**Background**

A small maker of laboratory instruments builds research rigs to order, mostly for single university groups. Groups that study electrical signals in fungi want to show those signals driving a body: a soft five-legged walker, worked by air through a tether and steered by a dish of living mycelium on its back. The control cabinet exists and stays on the bench. The maker has a prototype workshop with a mill, a lathe, a laser cutter, several kinds of printer and casting equipment. It buys from laboratory, pneumatics, electronics and fastener suppliers, and sends moulding and sheet metal out.

**Goals**

- Each opening of the cabinet's valve raises the body by at least 25 mm within 1.5 s and leaves the walker a little further on, always the same way. Vented, it lies flat.
- It carries a culture on 15 g of agar.
- Two measuring needles and one ground needle pick up spikes of 30 to 200 microvolts.
- The culture stays closed to contamination for five weeks with the needles in it.
- Culture and needles lift off as one unit without tools, and go back one way only. The dish can be changed without cutting or unsoldering a lead.
- The culture can be seen, and lamplight reaches it from above.
- A pull on the tether never reaches the needles.

**Constraints**

- Five a year.
- Within a circle of 210 mm and 130 mm high in any pose; at most 250 g; all without the tether.
- The cabinet has one switched air outlet, regulated at 1.5 bar with a relief valve at 1.6 bar, for polyurethane tube 4 x 2.5 mm.
- Petri dish 60 x 15 mm nominal: base 55.6 mm across, lid 57.6 mm.
- Needle electrodes 0.4 x 22 mm with a 2 mm hub and a lead.
- Smooth, dry bench indoors; sessions of an hour with a stroke every few seconds.

**Design reasoning**

**What one stroke asks of a leg**

At the limit of 250 g each of five feet carries 0.25 x 9.81 / 5 = 0.49 N. The circle of 210 mm leaves 105 mm from the axis to the end of a foot. All legs must share one outlet at 1.5 bar, and nothing may fail at 1.6 bar. The signals are tiny, so the needles must not move in the culture and the leads must not tug.

**Choices that shape the walker**

| Question | Alternative | Why it loses | Taken |
|---|---|---|---|
| Walking from one outlet | A valve and tube for each leg | The cabinet has one outlet; five 4 mm tubes in a ring make a bundle 10.8 mm across to drag | All legs curl together; four hard feet slide, one soft foot grips |
| Leg that curls | Plain hollow bar of the same size | See below: its roof resists nearly three times what the air gives | Row of chambers with deep slots between them |
| Making the leg | Casting round a core | Chambers up to 19.6 mm wide, joined by 3 mm bores, trap the core; casting in halves puts a seam under pressure | Printing in elastomer |
| Holding the culture unit | Screws, or a rigid post in a rigid socket | Screws need a tool; a rigid fit needs play and rocks | Soft plug squeezed in a rigid socket |
| Holes for the needles | Drilling the dish beforehand | One degree of turn moves a hole 0.5 mm at the wall; the needle has 0.2 mm to spare | Drilling through the ports once the dish is clamped |

The plain bar in numbers: curling 80 degrees stretches a roof 13.75 mm above the floor's middle by 19 mm in 62.7, or 31%. At 3 MPa a roof 17.75 x 2 mm then pulls 33 N, or 0.45 N m. Air at 0.15 MPa on a room 13.75 x 11.5 mm gives 24 N at 7 mm, or 0.17 N m.

**The leg is the motor**

The leg is 62.7 mm long and 16 mm high, and tapers from 25.5 to 10 mm wide. Five slots, 9.7 mm deep, separate six chambers; a shallow slot frees the root block. The walls facing the deep slots are 1.5 mm thick, sides and roof 2 mm, floor 2.5 mm. The thin walls swell, meet and push the blocks apart, while the floor acts as hinge and return spring. A solid web under each slot carries a round 3 mm bore, which leaves no corner to tear from; the rubber over it is 1.2 mm thick, the thinnest in the leg.

The foot's centre swings about a point some 29 mm out from the root, at a radius of 36 mm. Its load asks for 0.49 x 36 = 18 N mm. A gripping foot with friction of 1 raises that to at most 0.49 x 59 = 29 N mm. The leg is estimated to give 0.034 N m a bar, so 51 N mm at 1.5 bar. At 1.5 bar the estimated tilt is 80 degrees without friction, 70 while the foot slides and 53 while it grips.

The chambers of five legs hold 24 ml. Filling them to 1.5 bar takes 36 ml of free air, plus what the swelling adds. In one second that is 14 m/s through the barb's 1.8 mm bore, so the barb doesn't limit the stroke.

The foot is a half round of 8 mm radius. It lies level with the leg's underside when flat, and still meets the floor on its round at 90 degrees. One shape serves twice: rigid to slide, elastomer to grip.

**One air way through the hub**

A pentagon of 30 mm sides gives each leg a flat face. Air enters a barb on a central column, drops to a plenum 9 mm across and leaves by five 3.5 mm channels. Each channel ends in a spigot that locates a leg. At 1.6 bar the air pushes a leg off with 0.16 x 20.5 x 6 = 20 N, spread over about 285 mm² of bonded face: 0.07 MPa.

**A culture unit that pulls off**

The socket squeezes each face of the plug by 0.3 mm, and by 0.7 mm at a ring. A key fills one corner; turned wrongly, the unit stops 7.5 mm high. Above the socket plate lie a grounded copper mesh, a damping pad and a casing in two halves.

Dowels place the halves and four M2.5 screws hold them. The fifth corner lies under the ground fitting, where no driver reaches, so it has no screw. Four sponge cushions, squeezed from 5 to 3.6 mm, press dish and lid up to the casing's lip with about 20 N. Too stiff a clamp would crack polystyrene or leave it loose as heights vary; the sponge takes up 0.45 mm either way.

**Needles in, germs out**

The agar is 6.5 mm deep on a 54 mm floor: 14.9 ml. The measuring needles enter 10 and 11 mm above the dish's base, in the fleece over the agar. The ground needle enters opposite, its point 1 mm above the dish's floor.

Each needle is cemented in a Luer lock plug, so it draws out with its lead. In each port a funnel leads to a 0.8 mm guide that steers first the drill, then the needle. A ring of silicone tube, squeezed from 3.5 to 2.65 mm, seals round the hole. Film closes the gap between dish and lid.

**Materials and processes for five a year**

At this volume no piece repays a mould.

| Piece | Count | Material | Process, and what it asks |
|---|---|---|---|
| Leg | 5 | silicone urethane resin | Printed straight on its floor; chambers under 6 mm long need no support in them; flushed root to tip |
| Gripping foot | 1 | silicone urethane resin | Printed peg down, sole clean |
| Sliding foot | 4 | resin | Printed peg down |
| Plug | 1 | silicone urethane resin | Printed on its spigot, gripped faces clean |
| Hub | 1 | resin | Printed on its flat underside; air ways drain through the spigots |
| Socket plate | 1 | resin | Printed socket up |
| Signal half, ground half | 1 each | resin | Printed on the flange; guides cleared with the drill |
| Damping pad, dish pad | 1 each | rubber | Laser-cut from sheet |
| Cushion | 4 | foam | Laser-cut from closed-cell sponge |

Dish, needles, Luer connectors, barb, tube, mesh, terminals, signal connector, pins, screws, nuts and port seals are bought.

**A tether that can be pulled**

The air tube takes the drag. A clip under the socket plate grips it, and tape binds the leads to it. Between binding and plugs each lead lies in a loop. The measuring pair ends in a keyed connector on the casing, the ground leads on two push-on tabs soldered to the mesh. All unplug, and the tube pulls out of its clip, so the unit comes off with its needles in place.

**Building and servicing**

1. Set legs and feet on the hub, wet with their resin, glue in the barb, add the plug and bake all into one body. Push on the tube and test for leaks.
2. Pour, inoculate and film the dish. Put pins and seals in the halves, close them round it and its pad, and push the cushions in from below.
3. Glue the nuts into the plate, stack mesh, damping pad and casing on it, and drive the screws.
4. Glue in the Luer sockets, drill the dish through the guides in a clean cabinet, and lock the needles in.
5. Press the unit on, clip the tube and plug in the leads.

To change the dish, remove the tape, draw the needles, undo four screws, lift the casing off its dowels and part the halves.

**Verdicts and weak spots**

| Target | Verdict |
|---|---|
| Lift 25 mm | To be tested; about 32 mm at the lagging leg |
| Rise in 1.5 s | To be tested with the cabinet's valve |
| Travel each stroke, one way | To be tested; friction on the actual bench decides it. A foot that grips alike on curl and return brings the walker back, so grip must be measured both ways; if it hardly differs, the gripping foot needs a one-way sole, which isn't in the model yet |
| Flat when vented | To be tested; the leg is printed straight |
| 15 g of agar | Met: 14.9 ml, about 15 g |
| 30 to 200 microvolts | To be tested; the mesh screens only from below |
| Closed for five weeks | To be tested |
| Off without tools, on one way | Key met; the plug's grip to be tested |
| Dish change without cutting leads | Met: each needle draws out with its lead, which still has 20 mm to spare |
| Sight and light | Met: four windows, 56 mm open above |
| Tether pull | To be tested at the clip and, since the clip hangs on the culture unit, at the plug's grip |
| 210 mm circle | Met: 183 mm flat, about 187 mm early in the stroke |
| 130 mm high | Met: 64.5 mm flat, at most 113 mm |
| 250 g | Estimated 190 g; to be weighed |
| 1.6 bar | To be burst-tested; ballooning estimated near 2.7 bar |
| Hour-long sessions | To be tested; strain estimated at 62%, against 350% at break |
| Five a year | Met, no tooling |

The main trade-off is the thin walls. At 1.2 mm instead of 1.5 the estimated curl at 1.5 bar grows from 80 to 100 degrees, so each batch of legs must be checked for tilt at the cabinet's 1.5 bar, and the walls corrected in the print. Whether the regulator may be reset instead is still to be asked of the buyer; the relief valve leaves it only 0.1 bar upward.

design.py (build123d, millimetres) builds the pieces and their assembly, and ends with product, the parts list, where each made piece names the folder of its shop programs. Its other words: bodies: what moves as one, the first standing still; joins: how the copies of a body hold; joints: a tree, each at 0 in the pose drawn; flexible: thin and springy; cables: drawn only; order: each copy with the way it comes from, and how far; show: about six seconds of the product at work; tube: a soft hose that may be pinched shut; flexes: a piece that bends as the hinge; in_place: wound, tied or threaded where it sits; yearly: how many are made in a year; spec: the ratings, loads, sizes and flows of such a product; lead: screwed in along its way; drives: what moves each axis; tools: tool points with their payload; balances: it walks, flies, swims or balances. Part 1 of 2:

FILE: design.py
"""Five-legged soft walker, worked by air and steered by a dish of living mycelium."""

import cmath
import math
import random
from collections import namedtuple

from build123d import *


SIDES = 5
STEP = 360 / SIDES
FRONT = 270  # heading of the front leg; the others follow anticlockwise
GRIP_LEG = 3  # the back left leg has the gripping foot, and the air comes in above it
BOND = 0.1  # glue line
LEAD_IN = 0.5
WORKING_BAR, BAR = 1.5, 1.6  # the regulator's setting and the relief valve's; both keep the legs inside their range
TORQUE_PER_BAR = 0.034  # N m of one leg: 1 N at the foot, 34 mm from the point that it turns about

ELASTOMER, ELASTOMER_MODULUS, ELASTOMER_BREAK = "silicone urethane resin", 3, 350  # Young's modulus in MPa (about 55 Shore A), and % of strain at break

LEG_LENGTH, LEG_HEIGHT = 62.7, 16
ROOT_WIDTH, TIP_WIDTH = 25.5, 10
TIP_HEIGHT, TIP_TILT, WORKING_TILT, FULL_TILT = 15.5, 60, 80, 105
LEG_EDGE = 0.5
LEG_SECTIONS = 26
# The filled leg: along the floor, the floor's slope, the tilt of the section, its height, the swelling of its roof and of its width
ARCH = [
    (0, 0, 0, LEG_HEIGHT, 0.1),
    (5, 0, 0, LEG_HEIGHT, 0.5),
    (10, 1, 1, 16.7, 1.3),
    (19, 20, 25, 16.7, 1.3),
    (29, 36, 44, LEG_HEIGHT, 1),
    (38, 47, 54, LEG_HEIGHT, 0.7),
    (48, 51, 58, 15.7, 0.4),
    (LEG_LENGTH, 52, TIP_TILT, TIP_HEIGHT, 0.1),
]
FIRST_SLOT, FIRST_SLOT_DEPTH, SLOT_PITCH, SLOT_WIDTH = 5, 5, 9.5, 1.1
SLOT_BOTTOM, SLOT_WAIST, WAIST_GAP = 6.3, 11, 0.3  # over the underside; the swollen walls meet at the waist, and are drawn just apart
SLOTS = [(5.8, 11), (3.4, 7.5), (1.6, 5), (1.2, 2.8), (1.2, 1.9)]  # how far the filled leg's deep slots gape at their bottom and at the roof
LEG_WALL, LEG_FLOOR, MEMBRANE, CHAMBER_EDGE = 2, 2.5, 1.5, 0.6
TIP_WALL = 2.5
PASSAGE_D, PASSAGE_Z = 3, 3.6  # a round bore through the solid web under each deep slot, which leaves no corner to tear from


# Feet
FOOT_RADIUS, FOOT_EDGE = LEG_HEIGHT / 2, 0.6
PEG_WIDTH, PEG_HEIGHT = 4, 6  # shuts the hole through which the chambers are flushed

# Hub
HUB_SIDE, HUB_HEIGHT, HUB_CORNER = 30, 25.5, 1
HUB_FACE = HUB_SIDE / 2 / math.tan(math.radians(STEP / 2))
SPIGOT_LENGTH, SPIGOT_HEIGHT, CHANNEL_Z = 5, 6, 6
CHANNEL_D, PLENUM_D, RISER_D, COLUMN_D = 3.5, 9, 3, 10
WELL_FACE, WELL_DEPTH = 17.5, 14
TUBE_D, TUBE_BORE, TUBE_HEIGHT = 4, 2.5, 30.5
BOSS_D, BOSS_END = 7, 6.5  # takes the barb
BARB_D, BARB_RIDGE, BARB_BORE, BARB_PITCH, BARB_LENGTH = 2.8, 3.2, 1.8, 2.5, 6.5  # for tube 4 x 2.5
BARB_SPIGOT_D, BARB_SPIGOT, BARB_COLLAR_D, BARB_COLLAR = 4, 4.5, 5.5, 1

# Plug and socket plate
PLUG_HEIGHT, PLUG_SPIGOT, PLUG_OPENING = 15, 3, 15
NOTCH_WIDTH = 5
TUBE_NOTCH = 3.4  # grips the tube like a grommet
SOCKET_HEIGHT, SOCKET_WALL, SOCKET_FLOOR = 10, 2, 2
SOCKET_GRIP, RING_HEIGHT, RING_Z, RING_RAMP = 0.3, 0.4, 4, 1  # each face squeezes the plug, and a ring bites into it
KEY_HEADING, KEY_WIDTH, KEY_DEPTH, KEY_PLAY = 18, 8, 7.5, 0.2  # fills one corner of the socket: turned wrongly, the module stops well above the air tube
PLATE_THICKNESS = 3
DOWEL_D, DOWEL_CIRCLE, DOWEL_ANGLE, DOWEL_SEAT = 3, 44, 60, 2.8  # two on the plate for each casing half, through mesh and pad
DOWEL_SLOT, MESH_HOLE = 4.2, 3.4  # each half takes its back dowel in a round hole and its front one in a slot along the seam; the mesh's holes are to ISO 273 medium
CLIP_LENGTH, CLIP_WALL, CLIP_BORE, CLIP_THROAT, CLIP_DROP = 3, 1.2, 3.8, 3.2, 2.5  # anchors the tether under the plate: a finger presses the air tube in
FIT = 0.1  # play a side where printed pieces locate each other

# Flange stack
FLANGE_SIDE, FLANGE_CORNER, FLANGE_THICKNESS = 46, 3, 2.5
FLANGE_FACE = HUB_FACE * FLANGE_SIDE / HUB_SIDE
DAMPER_THICKNESS = 3
SCREW_CIRCLE, SCREW_HOLE = 71, 2.9
SCREW_ANGLES = (18, 90, 234, 306)
MESH_WIRE, MESH_PITCH, MESH_OVERHANG = 0.25, 1, 0.9  # woven copper cloth; the hidden weave is drawn as a sheet two wires thick
FRAY_LENGTHS, FRAY_CURLS, FRAY_SPLAY, FRAY_ROLL = (1.1, 2.3), (0.7, 1.5), 35, 65  # the loose wire ends at its cut edge: length, radius, and degrees to either side
FRAY_TRIES = 3  # a wire that finds no room between its neighbours has fallen out
MESH_TRIM = (90, 190)  # between these headings it is cut flush, and chafes neither the ground lead nor the air tube
LUG_SCREW, EYE_D, EYE_HOLE, EYE_REACH = 1, 5, 2.7, 4.5  # the ground lug lies under the back screw
TAB_WIDTH, TAB_THICKNESS, TAB_LENGTH, DETENT_D, DETENT_AT = 2.8, 0.8, 6.5, 1.2, 3  # flat tab 2.8 x 0.8 to DIN 46244
TAB_PITCH = 5  # it has two tabs, for the tether's ground lead and the ground needle's, so that both unplug
TERMINAL_WIDTH, TERMINAL_HEIGHT, TERMINAL_LENGTH = 4, 2.6, 9

# Casing; its own x runs from the ground port to the two signal ports
MODULE_TURN = -18
CASING_D, CASING_HEIGHT, CASING_MOUTH = 64.5, 21.5, 57
CASING_BORE, CASING_LIP, LIP_D, LIP_LEAD_IN = 58.4, 1.1, 56.2, 0.2  # the bore clears the sealing film
DISH_SEAT, LID_SEAT = 2.5, 1.8  # heights of the seats that centre dish and lid
# The halves close over the dish with 0.6 to spare. Four sponge cushions stand through their floors on the damping pad; the flange's screws squeeze them by 28%,
# and they press pad, dish and lid up to the lip with about 20 N. A stack 0.45 high or low still goes in, and is held at 37 or 19%
CUSHION_D, CUSHION_HEIGHT, CUSHION_HOLE, CUSHION_CIRCLE, CUSHION_ANGLE, PAD_RELIEF = 10.4, 5, 10, 45, 35, 0.6
TONGUE_WIDTH, TONGUE_DEPTH, TONGUE_OFFSET, TONGUE_PLAY = 5, 4, 12, 0.25  # each half's floor has a tongue that leads it into the other's notch; the dowels then place the halves
SEAM, SEAM_NOTCH, SEAM_NOTCH_DEPTH = 1, 2, 2
PIN_D, PIN_LENGTH, PIN_SEAT, PIN_HEIGHTS, PIN_END = 1, 6, 2.8, (11, 18), 0.1  # pins ISO 2338 1x6 cross the seam and keep the halves level with each other
RIM_HOLE_D, RIM_HOLE_CIRCLE, RIM_HOLE_DEPTH, FEATURE_ANGLE = 1, 61, 1.5, 45
WINDOW_WIDTH, WINDOW_SILL = 16.5, 5
SIGNAL_WINDOW, GROUND_WINDOW = 10.5, 8
PORT_D, PORT_OFFSET, SIGNAL_PORT_END, GROUND_PORT_END = 8.6, 5, 37, 38.5
GROUND_RISE = 3  # the ground port rises outward, over the flange's corner
PORT_LEAD_IN, FINE_LEAD_IN = 0.3, 0.15
# Each port ends in a nose just off the dish. A funnel leads into its bore, which guides first the drill that pierces the dish and then the needle
GUIDE_D, FUNNEL_D, FUNNEL_ANGLE, NOSE_D, NOSE_GAP = 0.8, 2, 60, 2.7, 0.3
# A ring of silicone tube on each nose seals round the hole, so that the culture opens only into the port, which the Luer taper shuts.
# The halves squeeze it by 24% as they close, with about 4 N, and by 15% once all the play of seats and dowels is taken up
SEAL_D, SEAL_BORE, SEAL_LENGTH, SEAL_SQUEEZE, SEAL_POCKET = 4.5, 2.5, 3.5, 0.85, 5.6

# Keyed two-pole connector of 1.25 pitch for the measuring pair, in a cradle on the casing's back
CONNECTOR_HEADING, CONNECTOR_Z, CRADLE_LENGTH, CRADLE_WALL, CRADLE_STOP, POLE_PITCH = 72, 7, 6, 1.2, 0.7, 1.25
JACK_WIDTH, JACK_HEIGHT, JACK_LENGTH, JACK_DEPTH = 5.4, 4, 9.5, 3
MATE_WIDTH, MATE_HEIGHT, MATE_LENGTH, MATE_KEY, MATE_GRIP, MATE_TIGHT = 4, 2.8, 5, 0.8, 1, 0.02

# Petri dish 60 x 15 and its culture
DISH_PAD, DISH_PAD_D = 1, 55.5
DISH_D, DISH_HEIGHT, DISH_WALL = 55.6, 15, 0.8
LID_D, LID_HEIGHT, LID_RING_D, LID_RING = 57.6, 9, 51, 0.4
AGAR_DEPTH, MAT_DEPTH = 6.5, 7.5  # 15 g of agar; over it the mycelium's white fleece fills the dish to the lid, and grows round the measuring needles
SIGNAL_LEVELS, GROUND_CLEARANCE = (10, 11), 1  # the measuring needles over the dish's base; the ground needle clear of its floor
PIERCING_D = GUIDE_D  # drilled by hand through the ports with a sterile drill, once the flange is screwed down
FILM_THICKNESS, FILM_LAP, FILM_SKIRT = 0.15, 7, 1  # the film covers the lid's skirt, and the measuring ports' seals bear on it

# Luer lock connectors to ISO 80369-7: 6% taper, 7.8 over the lugs, tip and mouth at mid tolerance; the neck lets the cone go 6.5 deep; all under the tape
LUER_TAPER, LUER_TIP, LUER_MOUTH, LUER_CONE, LUER_PROUD, LUER_LUGS, LUER_LEAD = 0.06, 3.97, 4.3, 7.5, 2.1, 7.8, 5
LUER_SHANK, LUER_SEAT, LUER_NECK, LUER_BORE, LUER_PLAY = 6, 4.5, 5, 1.6, 0.05
LUG_WIDTH, LUG_LENGTH, RIB_D, RIB_ROOT, RIB_CREST, RIB_TURN = 3, 0.7, 7, 1, 0.4, 45
COLLAR_D, COLLAR_WALL, STUB_D, STUB_LENGTH = 9, 1, 5, 0.7
CEMENT_D, CEMENT_LENGTH = 3.4, 2.5
NEEDLE_D, NEEDLE_LENGTH, NEEDLE_HUB_D, NEEDLE_HUB_LENGTH = 0.4, 22, 2, 8
PLUG_BORE, PLUG_POCKET = 1.2, 2.05  # the needle's hub stops on the floor of the pocket, and its cement sets with the plug locked in a port, so that it runs true to the guide
TAPE_WIDTH, TAPE_THICKNESS, LEAD_D = 12, 0.2, 0.8

# ISO 7045 M2.5x12 and DIN 985 M2.5; the screws only nip the soft pad, and stand two pitches out of the nuts' nylon rings
SCREW_D, SCREW_LENGTH, HEAD_D, HEAD_HEIGHT, HEAD_RIM, HEAD_CROWN = 2.5, 12, 5, 2.1, 1.2, 4
RECESS_LENGTH, RECESS_WIDTH, NUT_FLATS, NUT_HEIGHT, NUT_RING_D, NUT_RING = 2.8, 0.6, 5, 2.2, 4.7, 1.3
SCREW_PITCH, NUT_POCKET = 0.45, 1.4  # the nuts are captive in the plate

# Tether; its places have the hub's underside at z = 0
WRAP_D, WRAP_PITCH, WRAP_GAPS = 6, 10, (0.3, 2.2)  # the spiral wrap opens toward the floor; each turn is drawn as a ring
TETHER = [(-26, 48, 35.5), (-36, 52.5, 34), (-46, 52.5, 32), (-60, 53, 25), (-98, 57, 0), (-138, 47, -18), (-152, 33, -22), (-164, 20, -26), (-186, 8, -31), (-198, 3, -32)]
TUBE_SAG, LEAD_RING = 0.6, 2  # how far the tube and the leads lie from the wrap's middle
TWIST_RADIUS, PAIR_TWIST = 0.55, 70  # the twisted pair: each lead from its middle, and degrees from one point of its span to the next
LEAD_ANGLES = VIOLET_ANGLE, WHITE_ANGLE, ORANGE_ANGLE = 105, 75, 45  # where the leads lie round the tube, above the level
BINDING_WIDTH, BINDING_THICKNESS, BINDING_HEADING = 6, 0.4, 135  # black tape holds the leads and the wrap's end fast on the tube
TUBE_RADIUS, TUBE_TURN = 12, 30  # from the socket to the clip, wider than the tube's least radius of 10
# Each lead of the tether lies in a loop, and is longer than the way from its plug to the clip and on along the tube to the binding: no pull on the tether draws it taut
PAIR_SPAN = [(10.5, 37, 49.5), (9, 41.5, 49), (10.5, 45.5, 48.5), (14.5, 47, 47.5), (18, 45, 47), (19, 41, 46.5), (16.5, 37.5, 46), (12.5, 37, 46),
             (8, 38.5, 46.5), (3.5, 40, 47.5), (-1.5, 39.5, 48), (-6.5, 38, 46.5), (-11, 37, 43.5), (-15, 37.5, 40), (-18.5, 40.5, 38)]
MESH_SPAN = [(-9.5, 51, 39.5), (-7.5, 55, 40), (-3.5, 57, 40.5), (1, 56, 41.5), (3.5, 52, 42), (2.5, 47.5, 42.5), (-1, 44, 43), (-5.5, 42, 43), (-10, 40.5, 42), (-14, 40.3, 40), (-17.5, 42, 37.5)]
# The needles' leads on the casing: radius, heading, height. Each has 20 to spare when its needle is drawn right out of the port
BELT = CASING_D / 2 + LEAD_D
COIL_HEADING, COIL_Z, COIL_RADII, COIL_LEAD = 27, 54.5, (5.1, 3.9), 1.2  # the pair's spare length lies in one turn on the casing's back
FRONT_LEAD = [(35, 330, 52.8), (33.8, 334, 51), (33.3, 345, 49.8), (BELT, 10, 49.4)]
REAR_LEAD = [(35.2, 344.6, 62), (33.6, 342.6, 60), (33.1, 342.2, 56), (33.2, 346, 52.5), (33.3, 356, 50.8), (BELT, 10, 50.6)]
GROUND_LEAD = [(37.3, 169, 46.3), (36.7, 171, 44), (37.4, 169.5, 41.8), (38.7, 166, 41), (39.3, 162, 41), (38.5, 157.5, 41), (34.8, 146, 41.5)]
GROUND_SPAN = [(-24, 27, 43), (-23, 35, 46), (-22.5, 43, 46.5), (-21, 48.5, 44.5), (-17.5, 49.5, 41.5), (-14.5, 47, 39.5)]  # it arches over the tether

# Sizes that follow
PLUG_Z = HUB_HEIGHT - PLUG_SPIGOT
MESH_Z = PLUG_Z + PLUG_HEIGHT + SOCKET_FLOOR
SOCKET_Z = MESH_Z - SOCKET_HEIGHT
MESH_THICKNESS = 2 * MESH_WIRE
DAMPER_Z = MESH_Z + MESH_THICKNESS
CASING_Z = DAMPER_Z + DAMPER_THICKNESS
DISH_Z = CASING_HEIGHT - CASING_LIP - DISH_HEIGHT - DISH_WALL
CASING_FLOOR = DISH_Z - DISH_PAD - PAD_RELIEF
SLOT_SPOTS = [FIRST_SLOT + SLOT_PITCH * (k + 1) for k in range(len(SLOTS))]
WEB, FIRST_CHAMBER = SLOT_WIDTH + 2 * MEMBRANE, FIRST_SLOT + SLOT_WIDTH / 2 + LEG_WALL
HEADINGS = [FRONT + STEP * k for k in range(SIDES)]
AIR_HEADING = HEADINGS[GRIP_LEG]
SCREW_SPOTS = [(SCREW_CIRCLE / 2 * math.cos(math.radians(a)), SCREW_CIRCLE / 2 * math.sin(math.radians(a))) for a in SCREW_ANGLES]
DOWEL_TURNS = [MODULE_TURN + half + side * DOWEL_ANGLE for half in (0, 180) for side in (-1, 1)]
DOWEL_SPOTS = [(DOWEL_CIRCLE / 2 * math.cos(math.radians(a)), DOWEL_CIRCLE / 2 * math.sin(math.radians(a))) for a in DOWEL_TURNS]
DOWEL_HOLE = DOWEL_D + 2 * FIT
CUSHION_TURNS = [half + side * CUSHION_ANGLE for half in (0, 180) for side in (-1, 1)]
CUSHIONS = [Rot(0, 0, turn) * Pos(CUSHION_CIRCLE / 2, 0) for turn in CUSHION_TURNS]
PIN_SPOTS = [(side * (CASING_D + CASING_BORE) / 4, z) for side in (-1, 1) for z in PIN_HEIGHTS]
LUG = Pos(*SCREW_SPOTS[LUG_SCREW]) * Rot(0, 0, AIR_HEADING)
CRADLE = Rot(0, 0, CONNECTOR_HEADING) * Pos(CASING_D / 2 + CRADLE_STOP, -JACK_LENGTH / 2, CONNECTOR_Z) * Rot(-90, 0, 0)
MATE_END = JACK_LENGTH - JACK_DEPTH + MATE_LENGTH
LUER_ENGAGED = (LUER_MOUTH - LUER_TIP) / LUER_TAPER
CONE_TIP = LUER_NECK - LUER_ENGAGED
STUB_END = CONE_TIP + LUER_CONE + COLLAR_WALL + STUB_LENGTH
GROUND_POINT = GROUND_PORT_END + STUB_END - NEEDLE_HUB_LENGTH - NEEDLE_LENGTH
GROUND_LEVEL = DISH_WALL + GROUND_CLEARANCE + NEEDLE_D / 2 - GROUND_POINT * math.sin(math.radians(GROUND_RISE))
FILM_D = LID_D + 2 * FILM_THICKNESS
SEAL_FITTED = SEAL_LENGTH - SEAL_SQUEEZE
# Each port: its heading in the casing, its offset to the left of that, its height over the dish's base at the middle, its rise, its end, the radius that its seal bears on, and where its lead lies under the tape
Port = namedtuple("Port", "heading offset level rise end face lead")
SIGNAL_PORTS = [Port(0, -PORT_OFFSET, SIGNAL_LEVELS[0], 0, SIGNAL_PORT_END, FILM_D / 2, 235), Port(0, PORT_OFFSET, SIGNAL_LEVELS[1], 0, SIGNAL_PORT_END, FILM_D / 2, 125)]
GROUND_PORTS = [Port(180, 0, GROUND_LEVEL, GROUND_RISE, GROUND_PORT_END, DISH_D / 2, -45)]
PORTS = SIGNAL_PORTS + GROUND_PORTS
LEAD_REACH = (COLLAR_D + LEAD_D) / 2 + BOND
BARB = Rot(0, 0, AIR_HEADING) * Plane.YZ.offset(BOSS_END).location * Pos(0, TUBE_HEIGHT)
TUBE_EXIT = Rot(0, 0, AIR_HEADING) * Pos(HUB_FACE, 0, TUBE_HEIGHT)
CLIP = TUBE_EXIT * Pos(0, -TUBE_RADIUS) * Rot(0, 0, -TUBE_TURN) * Pos(0, TUBE_RADIUS) * Plane.YZ.location
BINDING = Pos(*TETHER[0]) * Rot(0, 0, BINDING_HEADING + 180) * Plane.YZ.location
TETHER_LINE = Edge.make_spline([Vector(p) for p in TETHER], [-Plane(BINDING).z_dir, (Vector(TETHER[-1]) - Vector(TETHER[-2])).normalized()], scale=False)
TUBE_END = (BINDING * Pos(0, -TUBE_SAG)).position
BOTTOM, OUTWARD = (Align.CENTER, Align.CENTER, Align.MIN), (Align.MIN, Align.CENTER, Align.MIN)


def pentagon(face, corner, turn=0):
    """A pentagon with one side toward -y, face from its centre."""
    with BuildSketch() as outline:
        RegularPolygon(face, SIDES, major_radius=False, rotation=90 + turn)
        fillet(outline.vertices(), corner)
    return outline.sketch


def port_plane(port, base):
    """The plane across a port at the casing's axis: z points out of the port, x to its left, y up."""
    return Plane(Rot(0, 0, port.heading) * Plane.YZ.location * Pos(port.offset, base + port.level) * Rot(-port.rise, 0, 0))


def seal_plane(port):
    """The floor of the pocket for a port's seal: it lies square to the dish's wall, z pointing at it, and the needle passes the middle of the nose."""
    middle = port_plane(port, DISH_Z).offset(math.sqrt((port.face + SEAL_FITTED / 2) ** 2 - port.offset ** 2)).origin
    return Plane(middle, z_dir=(-middle.X, -middle.Y, 0)).offset(-SEAL_FITTED / 2)


def arch(s):
    """Slope, tilt, height and swelling at s along the leg's floor."""
    s = min(max(s, 0), LEG_LENGTH)
    a, b = next((a, b) for a, b in zip(ARCH, ARCH[1:]) if s <= b[0])
    return [u + (v - u) * (s - a[0]) / (b[0] - a[0]) for u, v in zip(a[1:], b[1:])]


def station(s, steps=200):
    """The place on the leg's underside at s: x runs on toward the foot, z up through the section."""
    slopes = [math.radians(arch(s * (k + 0.5) / steps)[0]) for k in range(steps)]
    return Pos(sum(map(math.cos, slopes)) * s / steps, 0, -sum(map(math.sin, slopes)) * s / steps) * Rot(0, arch(s)[1], 0)


def leg_width(s):
    return ROOT_WIDTH + (TIP_WIDTH - ROOT_WIDTH) * s / LEG_LENGTH


def leg_bar(start, end, wall=0, floor=0):
    """The filled leg without its slots; with wall and floor, the room inside it."""
    with BuildPart() as bar:
        for k in range(LEG_SECTIONS):
            s = start + (end - start) * k / (LEG_SECTIONS - 1)
            height, crown = arch(s)[2:]
            half, eave = (leg_width(s) + crown - ARCH[0][4]) / 2 - wall, height - wall
            with BuildSketch(Plane(station(s) * Plane.YZ.location)) as section:
                with BuildLine():
                    Polyline((-half, eave), (-half, floor), (half, floor), (half, eave))
                    ThreePointArc((half, eave), (0, eave + crown), (-half, eave))
                make_face()
                fillet(section.vertices(), LEG_EDGE)
        loft()
    return bar.part


def slot_outline(narrow, wide, roof, lean, skin):
    """A slot with a round bottom, whose walls rise at lean up to the waist and flare from there to the roof; grown by skin."""
    centre, outward = SLOT_BOTTOM + narrow / 2, lambda a: Vector(math.cos(a), -math.sin(a))
    foot = Vector(0, centre) + outward(lean) * (narrow / 2)
    waist, eave = foot + Vector(math.tan(lean), 1) * (SLOT_WAIST - foot.Y), Vector(wide / 2, roof)
    flare = 2 * math.atan2(eave.X - waist.X, eave.Y - waist.Y) - lean
    foot, waist, eave = foot + outward(lean) * skin, waist + outward(lean) * skin, eave + outward(flare) * skin
    top = roof + LEG_WALL
    with BuildSketch() as outline:
        with BuildLine():
            wall = Line(foot, waist)
            TangentArc(waist, eave, tangent=wall % 1)
            Line(eave, (eave.X, top))
            mirror(about=Plane.YZ)
            Line((eave.X, top), (-eave.X, top))
            ThreePointArc(foot, (0, SLOT_BOTTOM - skin), (-foot.X, foot.Y))
        make_face()
    return outline.sketch


def slot_cutter(k, skin=0):
    """The gap between two blocks: open at the leg's sides, nearly shut in the middle where the walls swell. With skin, the gap and its walls."""
    narrow, wide = SLOTS[k]
    s = SLOT_SPOTS[k]
    height, crown = arch(s)[2:]
    reach, eave = leg_width(s) / 2 + 1, height + LEG_EDGE
    side = slot_outline(narrow, wide, eave, 0.8 * math.atan2((wide - narrow) / 2, eave - SLOT_BOTTOM), skin)
    middle = slot_outline(SLOT_WIDTH, wide + crown, eave + crown, math.atan2((WAIST_GAP - SLOT_WIDTH) / 2, SLOT_WAIST - SLOT_BOTTOM), skin)
    with BuildPart() as cutter:
        loft([Plane.XZ.offset(y) * outline for y, outline in ((-reach, side), (0, middle), (reach, side))])
    return station(s) * cutter.part


def root_outline(s, play=0):
    """The section of the leg's root socket at s, or of the hub's spigot in it."""
    with BuildSketch() as outline:
        with Locations((0, CHANNEL_Z)):
            RectangleRounded(leg_width(s) - 2 * (LEG_WALL + LEG_EDGE + play), SPIGOT_HEIGHT - 2 * play, 1 - play)
    return outline.sketch


def leg_plan(start, end, wall=0):
    """The straight leg from above between two places, less a wall on each side."""
    near, far = (leg_width(s) / 2 - wall for s in (start, end))
    with BuildSketch() as outline:
        Polygon((start, -near), (end, -far), (end, far), (start, near), align=None)
    return outline.sketch


def slot_from_roof(s, depth):
    with BuildSketch(Plane.XZ) as outline:
        with Locations((s, LEG_HEIGHT)):
            SlotOverall(2 * depth, SLOT_WIDTH, rotation=90)
    return outline.sketch


def end_openings(tip):
    """The socket for the hub's spigot, and the hole for the foot's peg in the middle of the tip."""
    with BuildPart() as openings:
        for s in (-1, FIRST_CHAMBER + 1):
            with BuildSketch(Plane.YZ.offset(s)):
                add(root_outline(s))
        loft()
        with BuildSketch(Plane(tip * Plane.YZ.offset(1).location)):
            RectangleRounded(PEG_WIDTH, PEG_HEIGHT, 1)
        extrude(amount=-2 * TIP_WALL)
    return openings.part


def make_leg_at_rest():
    """The leg as it is printed, and as it lies when vented: straight, with flat walls and parallel slots."""
    starts, ends = [FIRST_CHAMBER, *(s + WEB / 2 for s in SLOT_SPOTS)], [*(s - WEB / 2 for s in SLOT_SPOTS), LEG_LENGTH - TIP_WALL]
    with BuildPart() as chambers:
        for start, end in zip(starts, ends):
            extrude(Plane.XY.offset(LEG_FLOOR) * leg_plan(start, end, LEG_WALL), LEG_HEIGHT - LEG_WALL - LEG_FLOOR)
        fillet(chambers.edges(), CHAMBER_EDGE)
    with BuildPart() as leg:
        extrude(leg_plan(0, LEG_LENGTH), LEG_HEIGHT)
        fillet(leg.edges().sort_by(SortBy.LENGTH)[-4:], LEG_EDGE)
        for s, depth in [(FIRST_SLOT, FIRST_SLOT_DEPTH), *((s, LEG_HEIGHT - SLOT_BOTTOM) for s in SLOT_SPOTS)]:
            extrude(slot_from_roof(s, depth), ROOT_WIDTH, both=True, mode=Mode.SUBTRACT)
        add(chambers.part, mode=Mode.SUBTRACT)
        with BuildSketch(Plane.YZ.offset(SLOT_SPOTS[0] - WEB)), Locations((0, PASSAGE_Z)):
            Circle(PASSAGE_D / 2)
        extrude(amount=SLOT_SPOTS[-1] - SLOT_SPOTS[0] + 2 * WEB, mode=Mode.SUBTRACT)
        add(end_openings(Pos(LEG_LENGTH, 0, LEG_HEIGHT / 2)), mode=Mode.SUBTRACT)
    return leg.part


def make_leg():
    """The same leg filled with air: its thin walls swell, meet, and fan the blocks out over the floor."""
    with BuildPart() as room:
        add(leg_bar(FIRST_CHAMBER, LEG_LENGTH - TIP_WALL, LEG_WALL, LEG_FLOOR))
        add([slot_cutter(k, MEMBRANE) for k in range(len(SLOTS))], mode=Mode.SUBTRACT)
        with Locations(*map(station, SLOT_SPOTS)):
            Box(WEB, ROOT_WIDTH, SLOT_BOTTOM, align=BOTTOM, mode=Mode.SUBTRACT)
            with Locations((0, 0, PASSAGE_Z)):
                Cylinder(PASSAGE_D / 2, WEB + MEMBRANE, rotation=(0, 90, 0))
        add(end_openings(station(LEG_LENGTH) * Pos(0, 0, TIP_HEIGHT / 2)))
    with BuildPart() as leg:
        add(leg_bar(0, LEG_LENGTH))
        extrude(slot_from_roof(FIRST_SLOT, FIRST_SLOT_DEPTH), ROOT_WIDTH, both=True, mode=Mode.SUBTRACT)
        add([slot_cutter(k) for k in range(len(SLOTS))], mode=Mode.SUBTRACT)
        add(room.part, mode=Mode.SUBTRACT)
    return leg.part


def make_foot():
    """A half round that carries on the leg's taper; the same shape is made hard to slide, and soft to grip."""
    with BuildPart() as foot:
        with BuildSketch(Plane.XZ):
            Circle(FOOT_RADIUS)
            split(bisect_by=Plane.YZ)
        extrude(amount=TIP_WIDTH, both=True)
        near, far = TIP_WIDTH / 2, leg_width(LEG_LENGTH + 2 * FOOT_RADIUS) / 2
        with BuildSketch():
            Polygon((0, -near), (2 * FOOT_RADIUS, -far), (2 * FOOT_RADIUS, far), (0, near), align=None)
        extrude(amount=TIP_HEIGHT, both=True, mode=Mode.INTERSECT)
        fillet(foot.edges().filter_by(GeomType.LINE, reverse=True), FOOT_EDGE)
        with BuildSketch(Plane.YZ):
            RectangleRounded(PEG_WIDTH - 2 * BOND, PEG_HEIGHT - 2 * BOND, 1 - BOND)
        extrude(amount=-TIP_WALL)
        chamfer(foot.faces().sort_by(Axis.X)[0].edges(), LEAD_IN)
    return foot.part


def make_hub():
    with BuildPart() as spigot:
        for s in (0, SPIGOT_LENGTH):
            with BuildSketch(Plane.YZ.offset(HUB_FACE + s)):
                add(root_outline(s, BOND))
        loft()
        chamfer(spigot.faces().sort_by(Axis.X)[-1].edges(), LEAD_IN)
    with BuildPart() as hub:
        extrude(pentagon(HUB_FACE, HUB_CORNER), HUB_HEIGHT)
        # Well for the plug's spigot, round the column that carries the barb
        extrude(Plane.XY.offset(HUB_HEIGHT) * pentagon(WELL_FACE, 2), -WELL_DEPTH, mode=Mode.SUBTRACT)
        chamfer(hub.faces().sort_by(Axis.Z)[-1].inner_wires()[0].edges(), LEAD_IN)
        Cylinder(COLUMN_D / 2, TUBE_HEIGHT + COLUMN_D / 2, align=BOTTOM)
        fillet(hub.faces().sort_by(Axis.Z)[-1].edges(), 1)
        with BuildSketch(Plane(BARB)):
            Circle(BOSS_D / 2)
        extrude(amount=-BOSS_END)
        with PolarLocations(0, SIDES, FRONT):
            add(spigot.part)
        # One air way: barb, riser, plenum and a channel to each leg
        with Locations(BARB):
            CounterBoreHole(TUBE_BORE / 2, BARB_SPIGOT_D / 2 + BOND, BARB_SPIGOT, depth=BOSS_END)
            CounterSinkHole(BARB_SPIGOT_D / 2 + BOND, BARB_SPIGOT_D / 2 + BOND + PORT_LEAD_IN, depth=1, counter_sink_angle=90)
        with Locations((0, 0, CHANNEL_Z)):
            Cylinder(RISER_D / 2, TUBE_HEIGHT + RISER_D / 2 - CHANNEL_Z, align=BOTTOM, mode=Mode.SUBTRACT)
            Cylinder(PLENUM_D / 2, SPIGOT_HEIGHT, mode=Mode.SUBTRACT)
        for heading in HEADINGS:
            with BuildSketch(Plane(Rot(0, 0, heading) * Plane.YZ.location * Pos(0, CHANNEL_Z))):
                Circle(CHANNEL_D / 2)
            extrude(amount=HUB_FACE + SPIGOT_LENGTH, mode=Mode.SUBTRACT)
    return hub.part


def notch(heading, z, way, width=NOTCH_WIDTH):
    """A round-ended slot for the air tube through one side of a pentagon, open upward (1) or downward (-1)."""
    with BuildPart() as cutter:
        with BuildSketch(Plane(Rot(0, 0, heading) * Plane.YZ.location)):
            with Locations((0, z + way * PLUG_HEIGHT / 2)):
                SlotCenterToCenter(PLUG_HEIGHT, width, rotation=90)
        extrude(amount=FLANGE_FACE)
    return cutter.part


def make_plug():
    with BuildPart() as plug:
        extrude(pentagon(WELL_FACE - BOND, 2), PLUG_SPIGOT)
        extrude(Plane.XY.offset(PLUG_SPIGOT) * pentagon(HUB_FACE, HUB_CORNER), PLUG_HEIGHT - PLUG_SPIGOT)
        for end in (0, -1):
            chamfer(plug.faces().sort_by(Axis.Z)[end].edges(), LEAD_IN)
        extrude(pentagon(PLUG_OPENING, 2), PLUG_HEIGHT, mode=Mode.SUBTRACT)
        for heading, width in ((AIR_HEADING, TUBE_NOTCH), (AIR_HEADING + STEP, NOTCH_WIDTH)):
            add(notch(heading, TUBE_HEIGHT - PLUG_Z, 1, width), mode=Mode.SUBTRACT)
        with Locations(Rot(0, 0, KEY_HEADING) * Pos(0, 0, PLUG_HEIGHT - KEY_DEPTH - KEY_PLAY)):  # keyway
            Box(HUB_SIDE, KEY_WIDTH + 2 * KEY_PLAY, PLUG_HEIGHT, align=OUTWARD, mode=Mode.SUBTRACT)
    return plug.part


def flange_outline(overhang=0):
    with BuildSketch() as outline:
        add(pentagon(FLANGE_FACE + overhang, FLANGE_CORNER + overhang))
        with Locations(*SCREW_SPOTS):
            Circle(SCREW_HOLE / 2, mode=Mode.SUBTRACT)
    return outline.sketch


def layer_outline(overhang=0, hole=DOWEL_HOLE):
    """The flange's outline with the holes for the plate's dowels."""
    with BuildSketch() as outline:
        add(flange_outline(overhang))
        with Locations(*DOWEL_SPOTS):
            Circle(hole / 2, mode=Mode.SUBTRACT)
    return outline.sketch


def tube_clip():
    """Two jaws that hang from the plate and grip the air tube; z runs along the tube."""
    with BuildPart() as clip:
        with BuildSketch():
            with Locations((0, -CLIP_DROP)):
                Rectangle(TUBE_D + 2 * CLIP_WALL, CLIP_DROP + MESH_Z - PLATE_THICKNESS - TUBE_HEIGHT, align=BOTTOM[1:])
                Rectangle(CLIP_THROAT, CLIP_DROP, align=BOTTOM[1:], mode=Mode.SUBTRACT)
                Trapezoid(CLIP_THROAT + 2 * LEAD_IN, 2 * LEAD_IN, 60, align=BOTTOM[1:], mode=Mode.SUBTRACT)
            Circle(CLIP_BORE / 2, mode=Mode.SUBTRACT)
        extrude(amount=CLIP_LENGTH)
    return clip.part


def make_socket_plate():
    clip = tube_clip()
    depth, wall = SOCKET_HEIGHT - SOCKET_FLOOR, HUB_FACE - SOCKET_GRIP
    with BuildPart() as key:
        with Locations(Rot(0, 0, KEY_HEADING) * Pos(PLUG_OPENING + 1, 0, depth - KEY_DEPTH)):
            Box(HUB_SIDE, KEY_WIDTH, SOCKET_HEIGHT, align=OUTWARD)
        chamfer(key.faces().sort_by(Axis.Z)[0].edges(), LEAD_IN)
    with BuildPart() as socket:
        rows = [(0, wall + LEAD_IN), (2 * LEAD_IN, wall), (RING_Z - RING_RAMP, wall), (RING_Z, wall - RING_HEIGHT), (RING_Z + RING_RAMP, wall), (depth, wall)]
        loft([Plane.XY.offset(z) * pentagon(face, HUB_CORNER) for z, face in rows], ruled=True)
        add(key.part, mode=Mode.SUBTRACT)
    with BuildPart() as plate:
        extrude(pentagon(HUB_FACE + SOCKET_WALL, HUB_CORNER + SOCKET_WALL), SOCKET_HEIGHT)
        extrude(Plane.XY.offset(SOCKET_HEIGHT) * flange_outline(), -PLATE_THICKNESS)
        add(socket.part, mode=Mode.SUBTRACT)
        add(notch(AIR_HEADING, TUBE_HEIGHT - SOCKET_Z, -1), mode=Mode.SUBTRACT)
        add(Pos(0, 0, -SOCKET_Z) * CLIP * clip)
        # Pockets for the nuts, open toward the corners
        with BuildSketch(Plane.XY.offset(SOCKET_HEIGHT - PLATE_THICKNESS)):
            with Locations(*(Pos(*spot) * Rot(0, 0, a) for spot, a in zip(SCREW_SPOTS, SCREW_ANGLES))):
                RegularPolygon(NUT_FLATS / 2 + FIT, 6, major_radius=False)
                Rectangle(NUT_FLATS, NUT_FLATS + 2 * FIT, align=OUTWARD[:2])
        extrude(amount=NUT_POCKET, mode=Mode.SUBTRACT)
        # Bed for the ground lug
        with BuildSketch(Plane.XY.offset(SOCKET_HEIGHT)), Locations(LUG * Pos(EYE_D / 2, (TAB_PITCH - EYE_D) / 2)):
            RectangleRounded(2 * (EYE_D + FIT), 2 * (EYE_D + FIT) + TAB_PITCH, 1)
        extrude(amount=-TAB_THICKNESS, mode=Mode.SUBTRACT)
        with BuildSketch(Plane.XY.offset(SOCKET_HEIGHT)), Locations(*DOWEL_SPOTS):
            Circle(DOWEL_D / 2)
        extrude(amount=CASING_Z - MESH_Z + DOWEL_SEAT)
        chamfer(plate.edges().group_by(Axis.Z)[-1], LEAD_IN)
    return plate.part


def wire_end(length, curl):
    """It starts along x and curls downward."""
    with BuildPart() as wire:
        with BuildSketch(Plane.YZ):
            Circle(MESH_WIRE / 2)
        revolve(axis=Axis((0, 0, -curl), (0, 1, 0)), revolution_arc=min(math.degrees(length / curl), 100))
    return wire.part


def frayed_ends():
    """The cloth's wires where the shears have cut them: they splay past each other and curl down over the plate's edge; round the lug, and where it is cut flush, they are trimmed off."""
    chance, ends, count = random.Random(1), [], int((FLANGE_SIDE - 2 * FLANGE_CORNER) / MESH_PITCH) + 1
    roots = [Rot(0, 0, heading) * Pos(FLANGE_FACE + MESH_OVERHANG - MESH_WIRE, MESH_PITCH * (k - (count - 1) / 2), MESH_THICKNESS / 2) for heading in HEADINGS for k in range(count)]
    roots = [root for root in roots if not MESH_TRIM[0] <= math.degrees(math.atan2(root.position.Y, root.position.X)) % 360 <= MESH_TRIM[1]]
    for root in [root for root in roots if (root.position - LUG.position).length > 2 * EYE_REACH]:
        for _ in range(FRAY_TRIES):
            lie = Rot(0, 0, chance.uniform(-FRAY_SPLAY, FRAY_SPLAY)) * Rot(chance.uniform(-FRAY_ROLL, FRAY_ROLL), 0, 0)
            end = root * lie * wire_end(chance.uniform(*FRAY_LENGTHS), chance.uniform(*FRAY_CURLS))
            if all(end.distance_to(other) > MESH_WIRE / 4 for other in ends[-3:]):
                ends.append(end)
                break
    return ends


def make_mesh():
    ends, rim, flush = frayed_ends(), layer_outline(MESH_OVERHANG, MESH_HOLE), layer_outline(0, MESH_HOLE)
    with BuildPart() as mesh:
        with BuildSketch():
            add(rim)
            Polygon((0, 0), *(Vector(2 * FLANGE_SIDE, 0).rotate(Axis.Z, heading) for heading in MESH_TRIM), align=None, mode=Mode.SUBTRACT)
            add(flush)
        extrude(amount=MESH_THICKNESS)
        add(ends, clean=False)
    return mesh.part


def make_ground_lug():
    """Its origin is the middle of its eye."""
    with BuildPart() as lug:
        with BuildSketch():
            Circle(EYE_D / 2)
            with Locations((0, TAB_PITCH / 2)):
                Rectangle(EYE_REACH, EYE_D + TAB_PITCH, align=OUTWARD[:2])
            with Locations((EYE_REACH, 0), (EYE_REACH, TAB_PITCH)):
                Rectangle(TAB_LENGTH, TAB_WIDTH, align=OUTWARD[:2])
                with Locations((DETENT_AT, 0)):
                    Circle(DETENT_D / 2, mode=Mode.SUBTRACT)
            Circle(EYE_HOLE / 2, mode=Mode.SUBTRACT)
        extrude(amount=TAB_THICKNESS)
        chamfer(lug.edges().filter_by(Axis.Z).group_by(Axis.X)[-1], LEAD_IN)
    return lug.part


def make_damping_pad():
    with BuildPart() as pad:
        extrude(layer_outline(), DAMPER_THICKNESS)
    return pad.part


def dish_room():
    """From the floor up: the dish's seat, room for the film, the lid's seat, the lip and the mouth."""
    lip, dish, lid = CASING_HEIGHT - CASING_LIP, DISH_D + 2 * FIT, LID_D + 2 * FIT
    return turned((0, CASING_FLOOR), (dish, CASING_FLOOR), (dish, DISH_Z + DISH_SEAT), (CASING_BORE, DISH_Z + DISH_SEAT), (CASING_BORE, lip - LID_SEAT), (lid, lip - LID_SEAT),
                  (lid, lip), (LIP_D + 2 * LIP_LEAD_IN, lip), (LIP_D, lip + LIP_LEAD_IN), (CASING_MOUTH, CASING_HEIGHT), (0, CASING_HEIGHT))


def guide_nose():
    """It stands on the floor of a seal's pocket."""
    with BuildPart() as nose:
        Cylinder(NOSE_D / 2, SEAL_FITTED - NOSE_GAP, align=BOTTOM)
        chamfer(nose.edges().sort_by(Axis.Z)[-1], FINE_LEAD_IN)
    return nose.part


def dowel_slot():
    """Through the casing's floor and along its seam, with a lead-in from below."""
    with BuildPart() as slot:
        with BuildSketch():
            SlotOverall(DOWEL_SLOT, DOWEL_HOLE, rotation=90)
        extrude(amount=DISH_Z)
        with BuildSketch():
            SlotOverall(DOWEL_SLOT + 2 * PORT_LEAD_IN, DOWEL_HOLE + 2 * PORT_LEAD_IN, rotation=90)
        extrude(amount=PORT_LEAD_IN, taper=45)
    return slot.part


def cradle():
    """Two cheeks and a back for the measuring pair's jack."""
    with BuildPart() as block:
        with Locations(CRADLE * Pos(-CRADLE_STOP - CRADLE_WALL, 0, (JACK_LENGTH - CRADLE_LENGTH) / 2)):
            Box(CRADLE_STOP + CRADLE_WALL + JACK_HEIGHT, JACK_WIDTH + 2 * CRADLE_WALL, CRADLE_LENGTH, align=OUTWARD)
        with Locations(CRADLE):
            Box(2 * JACK_HEIGHT, JACK_WIDTH + 2 * BOND, JACK_LENGTH, align=OUTWARD, mode=Mode.SUBTRACT)
    return block.part


def casing_half(heading, ports, window, extras=()):
    """The half of the casing that looks toward heading, with its ports and two windows of that height."""
    nose, room, seam = guide_nose(), dish_room(), Rot(0, 0, heading) * Plane.YZ.offset(SEAM / 2).location
    slot, dowels = dowel_slot(), [Vector(spot).rotate(Axis.Z, -MODULE_TURN) for spot in DOWEL_SPOTS]
    with BuildPart() as tongue:
        with Locations(Rot(0, 0, heading + 180) * Pos(-SEAM / 2, TONGUE_OFFSET)):
            Box(SEAM + TONGUE_DEPTH, TONGUE_WIDTH, CASING_FLOOR, align=OUTWARD)
        chamfer(tongue.edges().filter_by(Axis.Z).sort_by_distance(Rot(0, 0, heading) * Vertex(CASING_D, 0, 0))[-2:], LEAD_IN)
    with BuildPart() as half:
        extrude(flange_outline().rotate(Axis.Z, -MODULE_TURN), FLANGE_THICKNESS)
        Cylinder(CASING_D / 2, CASING_HEIGHT, align=BOTTOM)
        for port in ports:
            with BuildSketch(port_plane(port, DISH_Z)):
                Circle(PORT_D / 2)
            extrude(amount=port.end)
        for extra in extras:
            add(extra)
        add(room, mode=Mode.SUBTRACT)
        # Through each port: the seal's pocket and nose, the Luer socket's seat, the funnel and the guide
        for port in ports:
            with Locations(seal_plane(port)):
                Cylinder(SEAL_POCKET / 2, SEAL_LENGTH, align=BOTTOM, mode=Mode.SUBTRACT)
                add(nose)
            with Locations(port_plane(port, DISH_Z).offset(port.end)):
                CounterSinkHole(LUER_SHANK / 2 + LUER_PLAY, LUER_SHANK / 2 + LUER_PLAY + PORT_LEAD_IN, depth=LUER_SEAT, counter_sink_angle=90)
                with Locations((0, 0, -LUER_SEAT)):
                    CounterSinkHole(GUIDE_D / 2, FUNNEL_D / 2, depth=port.end - LUER_SEAT - port.face + DISH_WALL, counter_sink_angle=FUNNEL_ANGLE)
        with Locations(*(place * Rot(180, 0, 0) for place in CUSHIONS)):
            CounterSinkHole(CUSHION_HOLE / 2, CUSHION_HOLE / 2 + LEAD_IN, depth=CASING_FLOOR, counter_sink_angle=90)
        for side in (-1, 1):
            with BuildSketch(Plane(Rot(0, 0, heading + side * FEATURE_ANGLE) * Plane.YZ.location)):
                with Locations((0, WINDOW_SILL + window / 2)):
                    Rectangle(WINDOW_WIDTH, window)
            extrude(amount=CASING_D, mode=Mode.SUBTRACT)
        with Locations((0, 0, CASING_HEIGHT)):
            with PolarLocations(RIM_HOLE_CIRCLE / 2, 3, heading - FEATURE_ANGLE, 3 * FEATURE_ANGLE):
                Hole(RIM_HOLE_D / 2, RIM_HOLE_DEPTH)
            Box(SEAM_NOTCH, 2 * CASING_D, 2 * SEAM_NOTCH_DEPTH, mode=Mode.SUBTRACT)
        with Locations(*(Pos(spot) * Rot(180, 0, 0) for spot in dowels if spot.Y > 0)):
            CounterSinkHole(DOWEL_HOLE / 2, DOWEL_HOLE / 2 + PORT_LEAD_IN, depth=DISH_Z, counter_sink_angle=90)
        with Locations(*(spot for spot in dowels if spot.Y < 0)):
            add(slot, mode=Mode.SUBTRACT)
        split(bisect_by=Plane(seam))
        with Locations(*(seam * Pos(*spot) * Rot(180, 0, 0) for spot in PIN_SPOTS)):
            CounterSinkHole(PIN_D / 2 + FIT, PIN_D / 2 + FIT + FINE_LEAD_IN, depth=PIN_SEAT, counter_sink_angle=90)
        add(tongue.part)
        with Locations(Rot(0, 0, heading) * Pos(SEAM / 2, TONGUE_OFFSET)):
            Box(TONGUE_DEPTH + TONGUE_PLAY, TONGUE_WIDTH + 2 * TONGUE_PLAY, CASING_FLOOR, align=OUTWARD, mode=Mode.SUBTRACT)
    return half.part


def make_signal_half():
    return casing_half(0, SIGNAL_PORTS, SIGNAL_WINDOW, [cradle()])


def make_ground_half():
    return casing_half(180, GROUND_PORTS, GROUND_WINDOW)


def make_dish_pad():
    with BuildPart() as pad:
        Cylinder(DISH_PAD_D / 2, DISH_PAD, align=BOTTOM)
    return pad.part


def make_cushion():
    """As cut; the screws squeeze it to the height between the two pads."""
    with BuildPart() as cushion:
        Cylinder(CUSHION_D / 2, CUSHION_HEIGHT, align=BOTTOM)
    return cushion.part


def make_port_seal():
    """As cut; it is stretched over its nose, and squeezed between its pocket's floor and the dish."""
    with BuildPart() as seal:
        Cylinder(SEAL_D / 2, SEAL_LENGTH, align=BOTTOM)
        Hole(SEAL_BORE / 2)
    return seal.part


def make_seam_pin():
    with BuildPart() as pin:
        Cylinder(PIN_D / 2, PIN_LENGTH, align=BOTTOM)
        chamfer(pin.edges().filter_by(GeomType.CIRCLE), PIN_END)
    return pin.part


def needle_ways(base, d, ports=PORTS):
    """What the needles take out of a piece, the dish's base being at that height in it."""
    with BuildPart() as ways:
        for port in ports:
            with BuildSketch(port_plane(port, base).offset(port.end + STUB_END - NEEDLE_HUB_LENGTH - NEEDLE_LENGTH)):
                Circle(d / 2)
            extrude(amount=NEEDLE_LENGTH)
    return ways.part

def make_dish():
    with BuildPart() as dish:
        Cylinder(DISH_D / 2, DISH_HEIGHT, align=BOTTOM)
        offset(amount=-DISH_WALL, openings=dish.faces().sort_by(Axis.Z)[-1])
        add(needle_ways(0, PIERCING_D), mode=Mode.SUBTRACT)
    return dish.part


def make_lid():
    """Its origin is the dish's."""
    top = DISH_HEIGHT + DISH_WALL
    with BuildPart() as lid:
        with BuildSketch(Plane.XY.offset(top)):
            Circle(LID_D / 2)
        extrude(amount=-LID_HEIGHT)
        offset(amount=-DISH_WALL, openings=lid.faces().sort_by(Axis.Z)[0])
        with BuildSketch(Plane.XY.offset(top)):
            Circle(LID_RING_D / 2)
            Circle(LID_RING_D / 2 - LID_RING, mode=Mode.SUBTRACT)
        extrude(amount=LID_RING)
        add(needle_ways(0, PIERCING_D, SIGNAL_PORTS), mode=Mode.SUBTRACT)
    return lid.part


def culture_layer(z, depth):
    with BuildPart() as layer:
        Cylinder(DISH_D / 2 - DISH_WALL, depth, align=BOTTOM)
        add(needle_ways(-z, NEEDLE_D), mode=Mode.SUBTRACT)
    return layer.part


def make_agar():
    return culture_layer(DISH_WALL, AGAR_DEPTH)


def make_mycelium():
    return culture_layer(DISH_WALL + AGAR_DEPTH, MAT_DEPTH)


def turned(*outline):
    """A round piece along z, from the diameters and heights of its outline."""
    with BuildPart() as piece:
        with BuildSketch(Plane.XZ):
            Polygon(*[(d / 2, z) for d, z in outline], align=None)
        revolve(axis=Axis.Z)
    return piece.part


def make_sealing_film():
    """Stretched over the lid's rim and onto the dish; its origin is the dish's."""
    rim, t = DISH_HEIGHT + DISH_WALL - LID_HEIGHT, FILM_THICKNESS
    with BuildPart() as film:
        add(turned((LID_D, rim + FILM_LAP), (LID_D, rim), (DISH_D, rim), (DISH_D, rim - FILM_SKIRT), (DISH_D + 2 * t, rim - FILM_SKIRT),
                   (DISH_D + 2 * t, rim - t), (FILM_D, rim - t), (FILM_D, rim + FILM_LAP)))
        add(needle_ways(0, PIERCING_D, SIGNAL_PORTS), mode=Mode.SUBTRACT)
    return film.part


# The pieces of an electrode fitting have their origin at the end of the port.
def make_luer_socket():
    """Its taper ends in a funnel, which leads the needle's point into the port's."""
    bottom = LUER_NECK - LUER_CONE
    with BuildPart() as socket:
        with BuildSketch(Plane.XY.offset(LUER_NECK)):
            Circle(LUER_LUGS / 2)
            Rectangle(LUER_LUGS + 1, LUG_WIDTH, mode=Mode.INTERSECT)
            Circle(LUER_SHANK / 2 - BOND, mode=Mode.SUBTRACT)
        extrude(amount=-LUG_LENGTH)
        add(turned((LUER_BORE, -LUER_SEAT), (LUER_SHANK, -LUER_SEAT), (LUER_SHANK, LUER_NECK), (LUER_MOUTH, LUER_NECK),
                   (LUER_MOUTH - LUER_TAPER * LUER_CONE, bottom)))
    return socket.part


def make_luer_plug():
    mouth, root, cup, seat = CONE_TIP + LUER_PROUD, CONE_TIP + LUER_CONE, STUB_END - CEMENT_LENGTH, STUB_END - NEEDLE_HUB_LENGTH
    bore, start = LUER_LUGS + BOND, LUER_NECK - LUG_LENGTH / 2 - LUER_LEAD / 4
    with BuildPart() as rib:
        with BuildSketch(Plane.XZ), Locations((0, start)):
            Polygon((RIB_D / 2, -RIB_CREST / 2), (bore / 2 + BOND, -RIB_ROOT / 2), (bore / 2 + BOND, RIB_ROOT / 2), (RIB_D / 2, RIB_CREST / 2), align=None)
        sweep(path=Edge.make_helix(LUER_LEAD, root - start - RIB_ROOT, bore / 2, (0, 0, start)), is_frenet=True)
    with BuildPart() as plug:
        add(turned((PLUG_BORE, CONE_TIP), (LUER_TIP, CONE_TIP), (LUER_TIP + LUER_TAPER * LUER_CONE, root), (bore, root), (bore, mouth),
                   (COLLAR_D, mouth), (COLLAR_D, root + COLLAR_WALL), (STUB_D, root + COLLAR_WALL), (STUB_D, STUB_END),
                   (CEMENT_D, STUB_END), (CEMENT_D, cup), (PLUG_POCKET, cup), (PLUG_POCKET, seat), (PLUG_BORE, seat)))
        # Two-start thread, which draws the socket's lugs in
        with PolarLocations(0, 2, -RIB_TURN), Locations((0, 0, -LUER_LEAD * RIB_TURN / 360)):
            add(rib.part)
    return plug.part


def make_cement():
    cup = STUB_END - CEMENT_LENGTH
    return turned((NEEDLE_HUB_D, cup), (CEMENT_D, cup), (CEMENT_D, STUB_END), (NEEDLE_HUB_D, STUB_END))


def make_needle():
    neck = STUB_END - NEEDLE_HUB_LENGTH
    point = neck - NEEDLE_LENGTH
    return turned((0, point), (NEEDLE_D, point + 3 * NEEDLE_D), (NEEDLE_D, neck), (NEEDLE_HUB_D, neck), (NEEDLE_HUB_D, STUB_END), (0, STUB_END))


def tape_outline(thickness):
    """Round the collar, and over the lead that lies back along it on +x."""
    big, small = COLLAR_D / 2 + thickness, LEAD_D / 2 + 2 * BOND + thickness
    c = (big - small) / LEAD_REACH
    s = math.sqrt(1 - c * c)
    with BuildSketch() as outline:
        with BuildLine():
            ThreePointArc((big * c, big * s), (-big, 0), (big * c, -big * s))
            Line((big * c, -big * s), (LEAD_REACH + small * c, -small * s))
            ThreePointArc((LEAD_REACH + small * c, -small * s), (LEAD_REACH + small, 0), (LEAD_REACH + small * c, small * s))
            Line((LEAD_REACH + small * c, small * s), (big * c, big * s))
        make_face()
    return outline.sketch


def make_tape():
    with BuildPart() as tape:
        extrude(tape_outline(TAPE_THICKNESS), TAPE_WIDTH)
        extrude(tape_outline(0), TAPE_WIDTH, mode=Mode.SUBTRACT)
    return tape.part


def make_screw():
    with BuildPart() as screw:
        with BuildSketch(Plane.XZ):
            with BuildLine():
                Polyline((0, HEAD_HEIGHT), (0, -SCREW_LENGTH), (SCREW_D / 2, -SCREW_LENGTH), (SCREW_D / 2, 0), (HEAD_D / 2, 0), (HEAD_D / 2, HEAD_RIM))
                RadiusArc((HEAD_D / 2, HEAD_RIM), (0, HEAD_HEIGHT), -HEAD_CROWN)
            make_face()
        revolve(axis=Axis.Z)
        with BuildSketch(Plane.XY.offset(HEAD_RIM / 2)):
            Rectangle(RECESS_LENGTH, RECESS_WIDTH)
            Rectangle(RECESS_WIDTH, RECESS_LENGTH)
        extrude(amount=HEAD_HEIGHT, mode=Mode.SUBTRACT)
    return screw.part


def make_nut():
    with BuildPart() as nut:
        with BuildSketch():
            RegularPolygon(NUT_FLATS / 2, 6, major_radius=False)
            Circle(SCREW_D / 2, mode=Mode.SUBTRACT)
        extrude(amount=NUT_HEIGHT)
        with BuildSketch(Plane.XY.offset(NUT_HEIGHT)):
            Circle(NUT_RING_D / 2)
            Circle(SCREW_D / 2, mode=Mode.SUBTRACT)
        extrude(amount=NUT_RING)
    return nut.part


def make_barb():
    """Its origin is the face of the hub's boss."""
    tip = BARB_COLLAR + BARB_LENGTH
    ridges = [p for k in (2, 1) for p in ((BARB_D, tip - BARB_PITCH * k), (BARB_RIDGE, tip - BARB_PITCH * k))]
    return turned((BARB_BORE, -BARB_SPIGOT), (BARB_SPIGOT_D, -BARB_SPIGOT), (BARB_SPIGOT_D, 0), (BARB_COLLAR_D, 0), (BARB_COLLAR_D, BARB_COLLAR),
                  (BARB_D, BARB_COLLAR), *ridges, (TUBE_BORE, tip), (BARB_BORE, tip))


def make_mesh_terminal():
    """Its origin is the shoulder of one of the ground lug's tabs, and z runs out along the tab."""
    with BuildPart() as terminal:
        with BuildSketch():
            RectangleRounded(TERMINAL_WIDTH, TERMINAL_HEIGHT, TERMINAL_HEIGHT / 3)
        extrude(amount=TERMINAL_LENGTH)
        Box(TAB_WIDTH + 2 * BOND, TAB_THICKNESS, TAB_LENGTH + LEAD_IN, align=BOTTOM, mode=Mode.SUBTRACT)
    return terminal.part


def mate_outline(grow=0):
    """The nose of the measuring pair's plug; one corner is cut away, so that it goes in one way only."""
    x, y = MATE_HEIGHT / 2 + grow, MATE_WIDTH / 2 + grow
    with BuildSketch() as outline:
        with Locations((JACK_HEIGHT / 2, 0)):
            Polygon((-x, -y), (x, -y), (x, y - MATE_KEY), (x - MATE_KEY, y), (-x, y), align=None)
    return outline.sketch


# Jack and plug have their origin at the jack's lead end, on the side that lies in the cradle; their contacts are left undrawn
def make_signal_jack():
    with BuildPart() as jack:
        Box(JACK_HEIGHT, JACK_WIDTH, JACK_LENGTH, align=OUTWARD)
        extrude(Plane.XY.offset(JACK_LENGTH) * mate_outline(), -JACK_DEPTH, mode=Mode.SUBTRACT)
    return jack.part


def make_signal_plug():
    with BuildPart() as plug:
        extrude(Plane.XY.offset(JACK_LENGTH - JACK_DEPTH) * mate_outline(MATE_TIGHT), MATE_LENGTH)
        with Locations((0, 0, MATE_END - MATE_GRIP)):
            Box(JACK_HEIGHT, JACK_WIDTH, MATE_GRIP, align=OUTWARD)
    return plug.part


def make_air_tube():
    """From the barb, over which it is stretched, as far as the spiral wrap; its origin is the hub's."""
    seat, tip = ((BARB * Pos(0, 0, z)).position for z in (BARB_COLLAR, BARB_COLLAR + BARB_LENGTH))
    clip, binding = Plane(CLIP), Plane(BINDING * Pos(0, -TUBE_SAG, BINDING_WIDTH))
    outward, stretch = (tip - seat).normalized(), BARB_D - TUBE_BORE - BOND
    with BuildPart() as tube:
        with BuildLine():
            Line(tip, TUBE_EXIT.position)
            TangentArc(TUBE_EXIT.position, clip.origin, tangent=outward)
            held = Line(clip.origin, clip.offset(CLIP_LENGTH).origin)
            Spline(held @ 1, binding.origin, tangents=(clip.z_dir, -binding.z_dir))
            Line(binding.origin, TUBE_END)
        with BuildSketch(Plane(tip, z_dir=outward)):
            Circle(TUBE_D / 2)
            Circle(TUBE_BORE / 2, mode=Mode.SUBTRACT)
        sweep()
        with BuildSketch(Plane(tip, z_dir=outward)):
            Circle((TUBE_D + stretch) / 2)
            Circle((TUBE_BORE + stretch) / 2, mode=Mode.SUBTRACT)
        extrude(amount=-(tip - seat).length)
    return tube.part


def bundle_outline(thickness):
    """Round the air tube, and over the leads that lie on it."""
    with BuildSketch() as outline:
        with Locations((0, -TUBE_SAG)):
            Circle(TUBE_D / 2 + thickness)
        with Locations(*(Rot(0, 0, angle) * Pos(LEAD_RING, 0) for angle in LEAD_ANGLES)):
            Circle(LEAD_D / 2 + BOND + thickness)
        make_hull()
    return outline.sketch


def make_binding():
    """Its origin is the end of the spiral wrap, and z runs on toward the walker."""
    with BuildPart() as binding:
        extrude(bundle_outline(BINDING_THICKNESS), BINDING_WIDTH)
        extrude(bundle_outline(0), BINDING_WIDTH, mode=Mode.SUBTRACT)
    return binding.part


# Places
FOOT = station(LEG_LENGTH) * Pos(0, 0, TIP_HEIGHT / 2)
LIFT = FOOT_RADIUS - FOOT.position.Z
HUB = Pos(0, 0, LIFT)
LEGS = [HUB * Rot(0, 0, heading) * Pos(HUB_FACE, 0, 0) for heading in HEADINGS]
CASING = HUB * Pos(0, 0, CASING_Z) * Rot(0, 0, MODULE_TURN)
DISH = CASING * Pos(0, 0, DISH_Z)
FITTINGS = [CASING * port_plane(port, DISH_Z).offset(port.end).location * Rot(0, 0, port.lead) for port in PORTS]
GROUND_LUG = HUB * LUG * Pos(0, 0, MESH_Z - TAB_THICKNESS)
TERMINALS = TETHER_TERMINAL, NEEDLE_TERMINAL = [GROUND_LUG * Pos(EYE_REACH, y, TAB_THICKNESS / 2) * Plane.YZ.location for y in (0, TAB_PITCH)]
SEALS = [CASING * seal_plane(port).offset(-SEAL_SQUEEZE / 2).location for port in PORTS]
PINS = [CASING * Plane.YZ.offset(-SEAM / 2 - PIN_SEAT).location * Pos(*spot) for spot in PIN_SPOTS]
JACK = CASING * CRADLE
SCREWS = [HUB * Pos(*spot) * Rot(0, 0, angle) for spot, angle in zip(SCREW_SPOTS, SCREW_ANGLES)]


def spot(place, x=0, y=0, z=0):
    return (place * Pos(x, y, z)).position


def around(radius, heading, z):
    return spot(HUB * Rot(0, 0, heading), radius, 0, z)
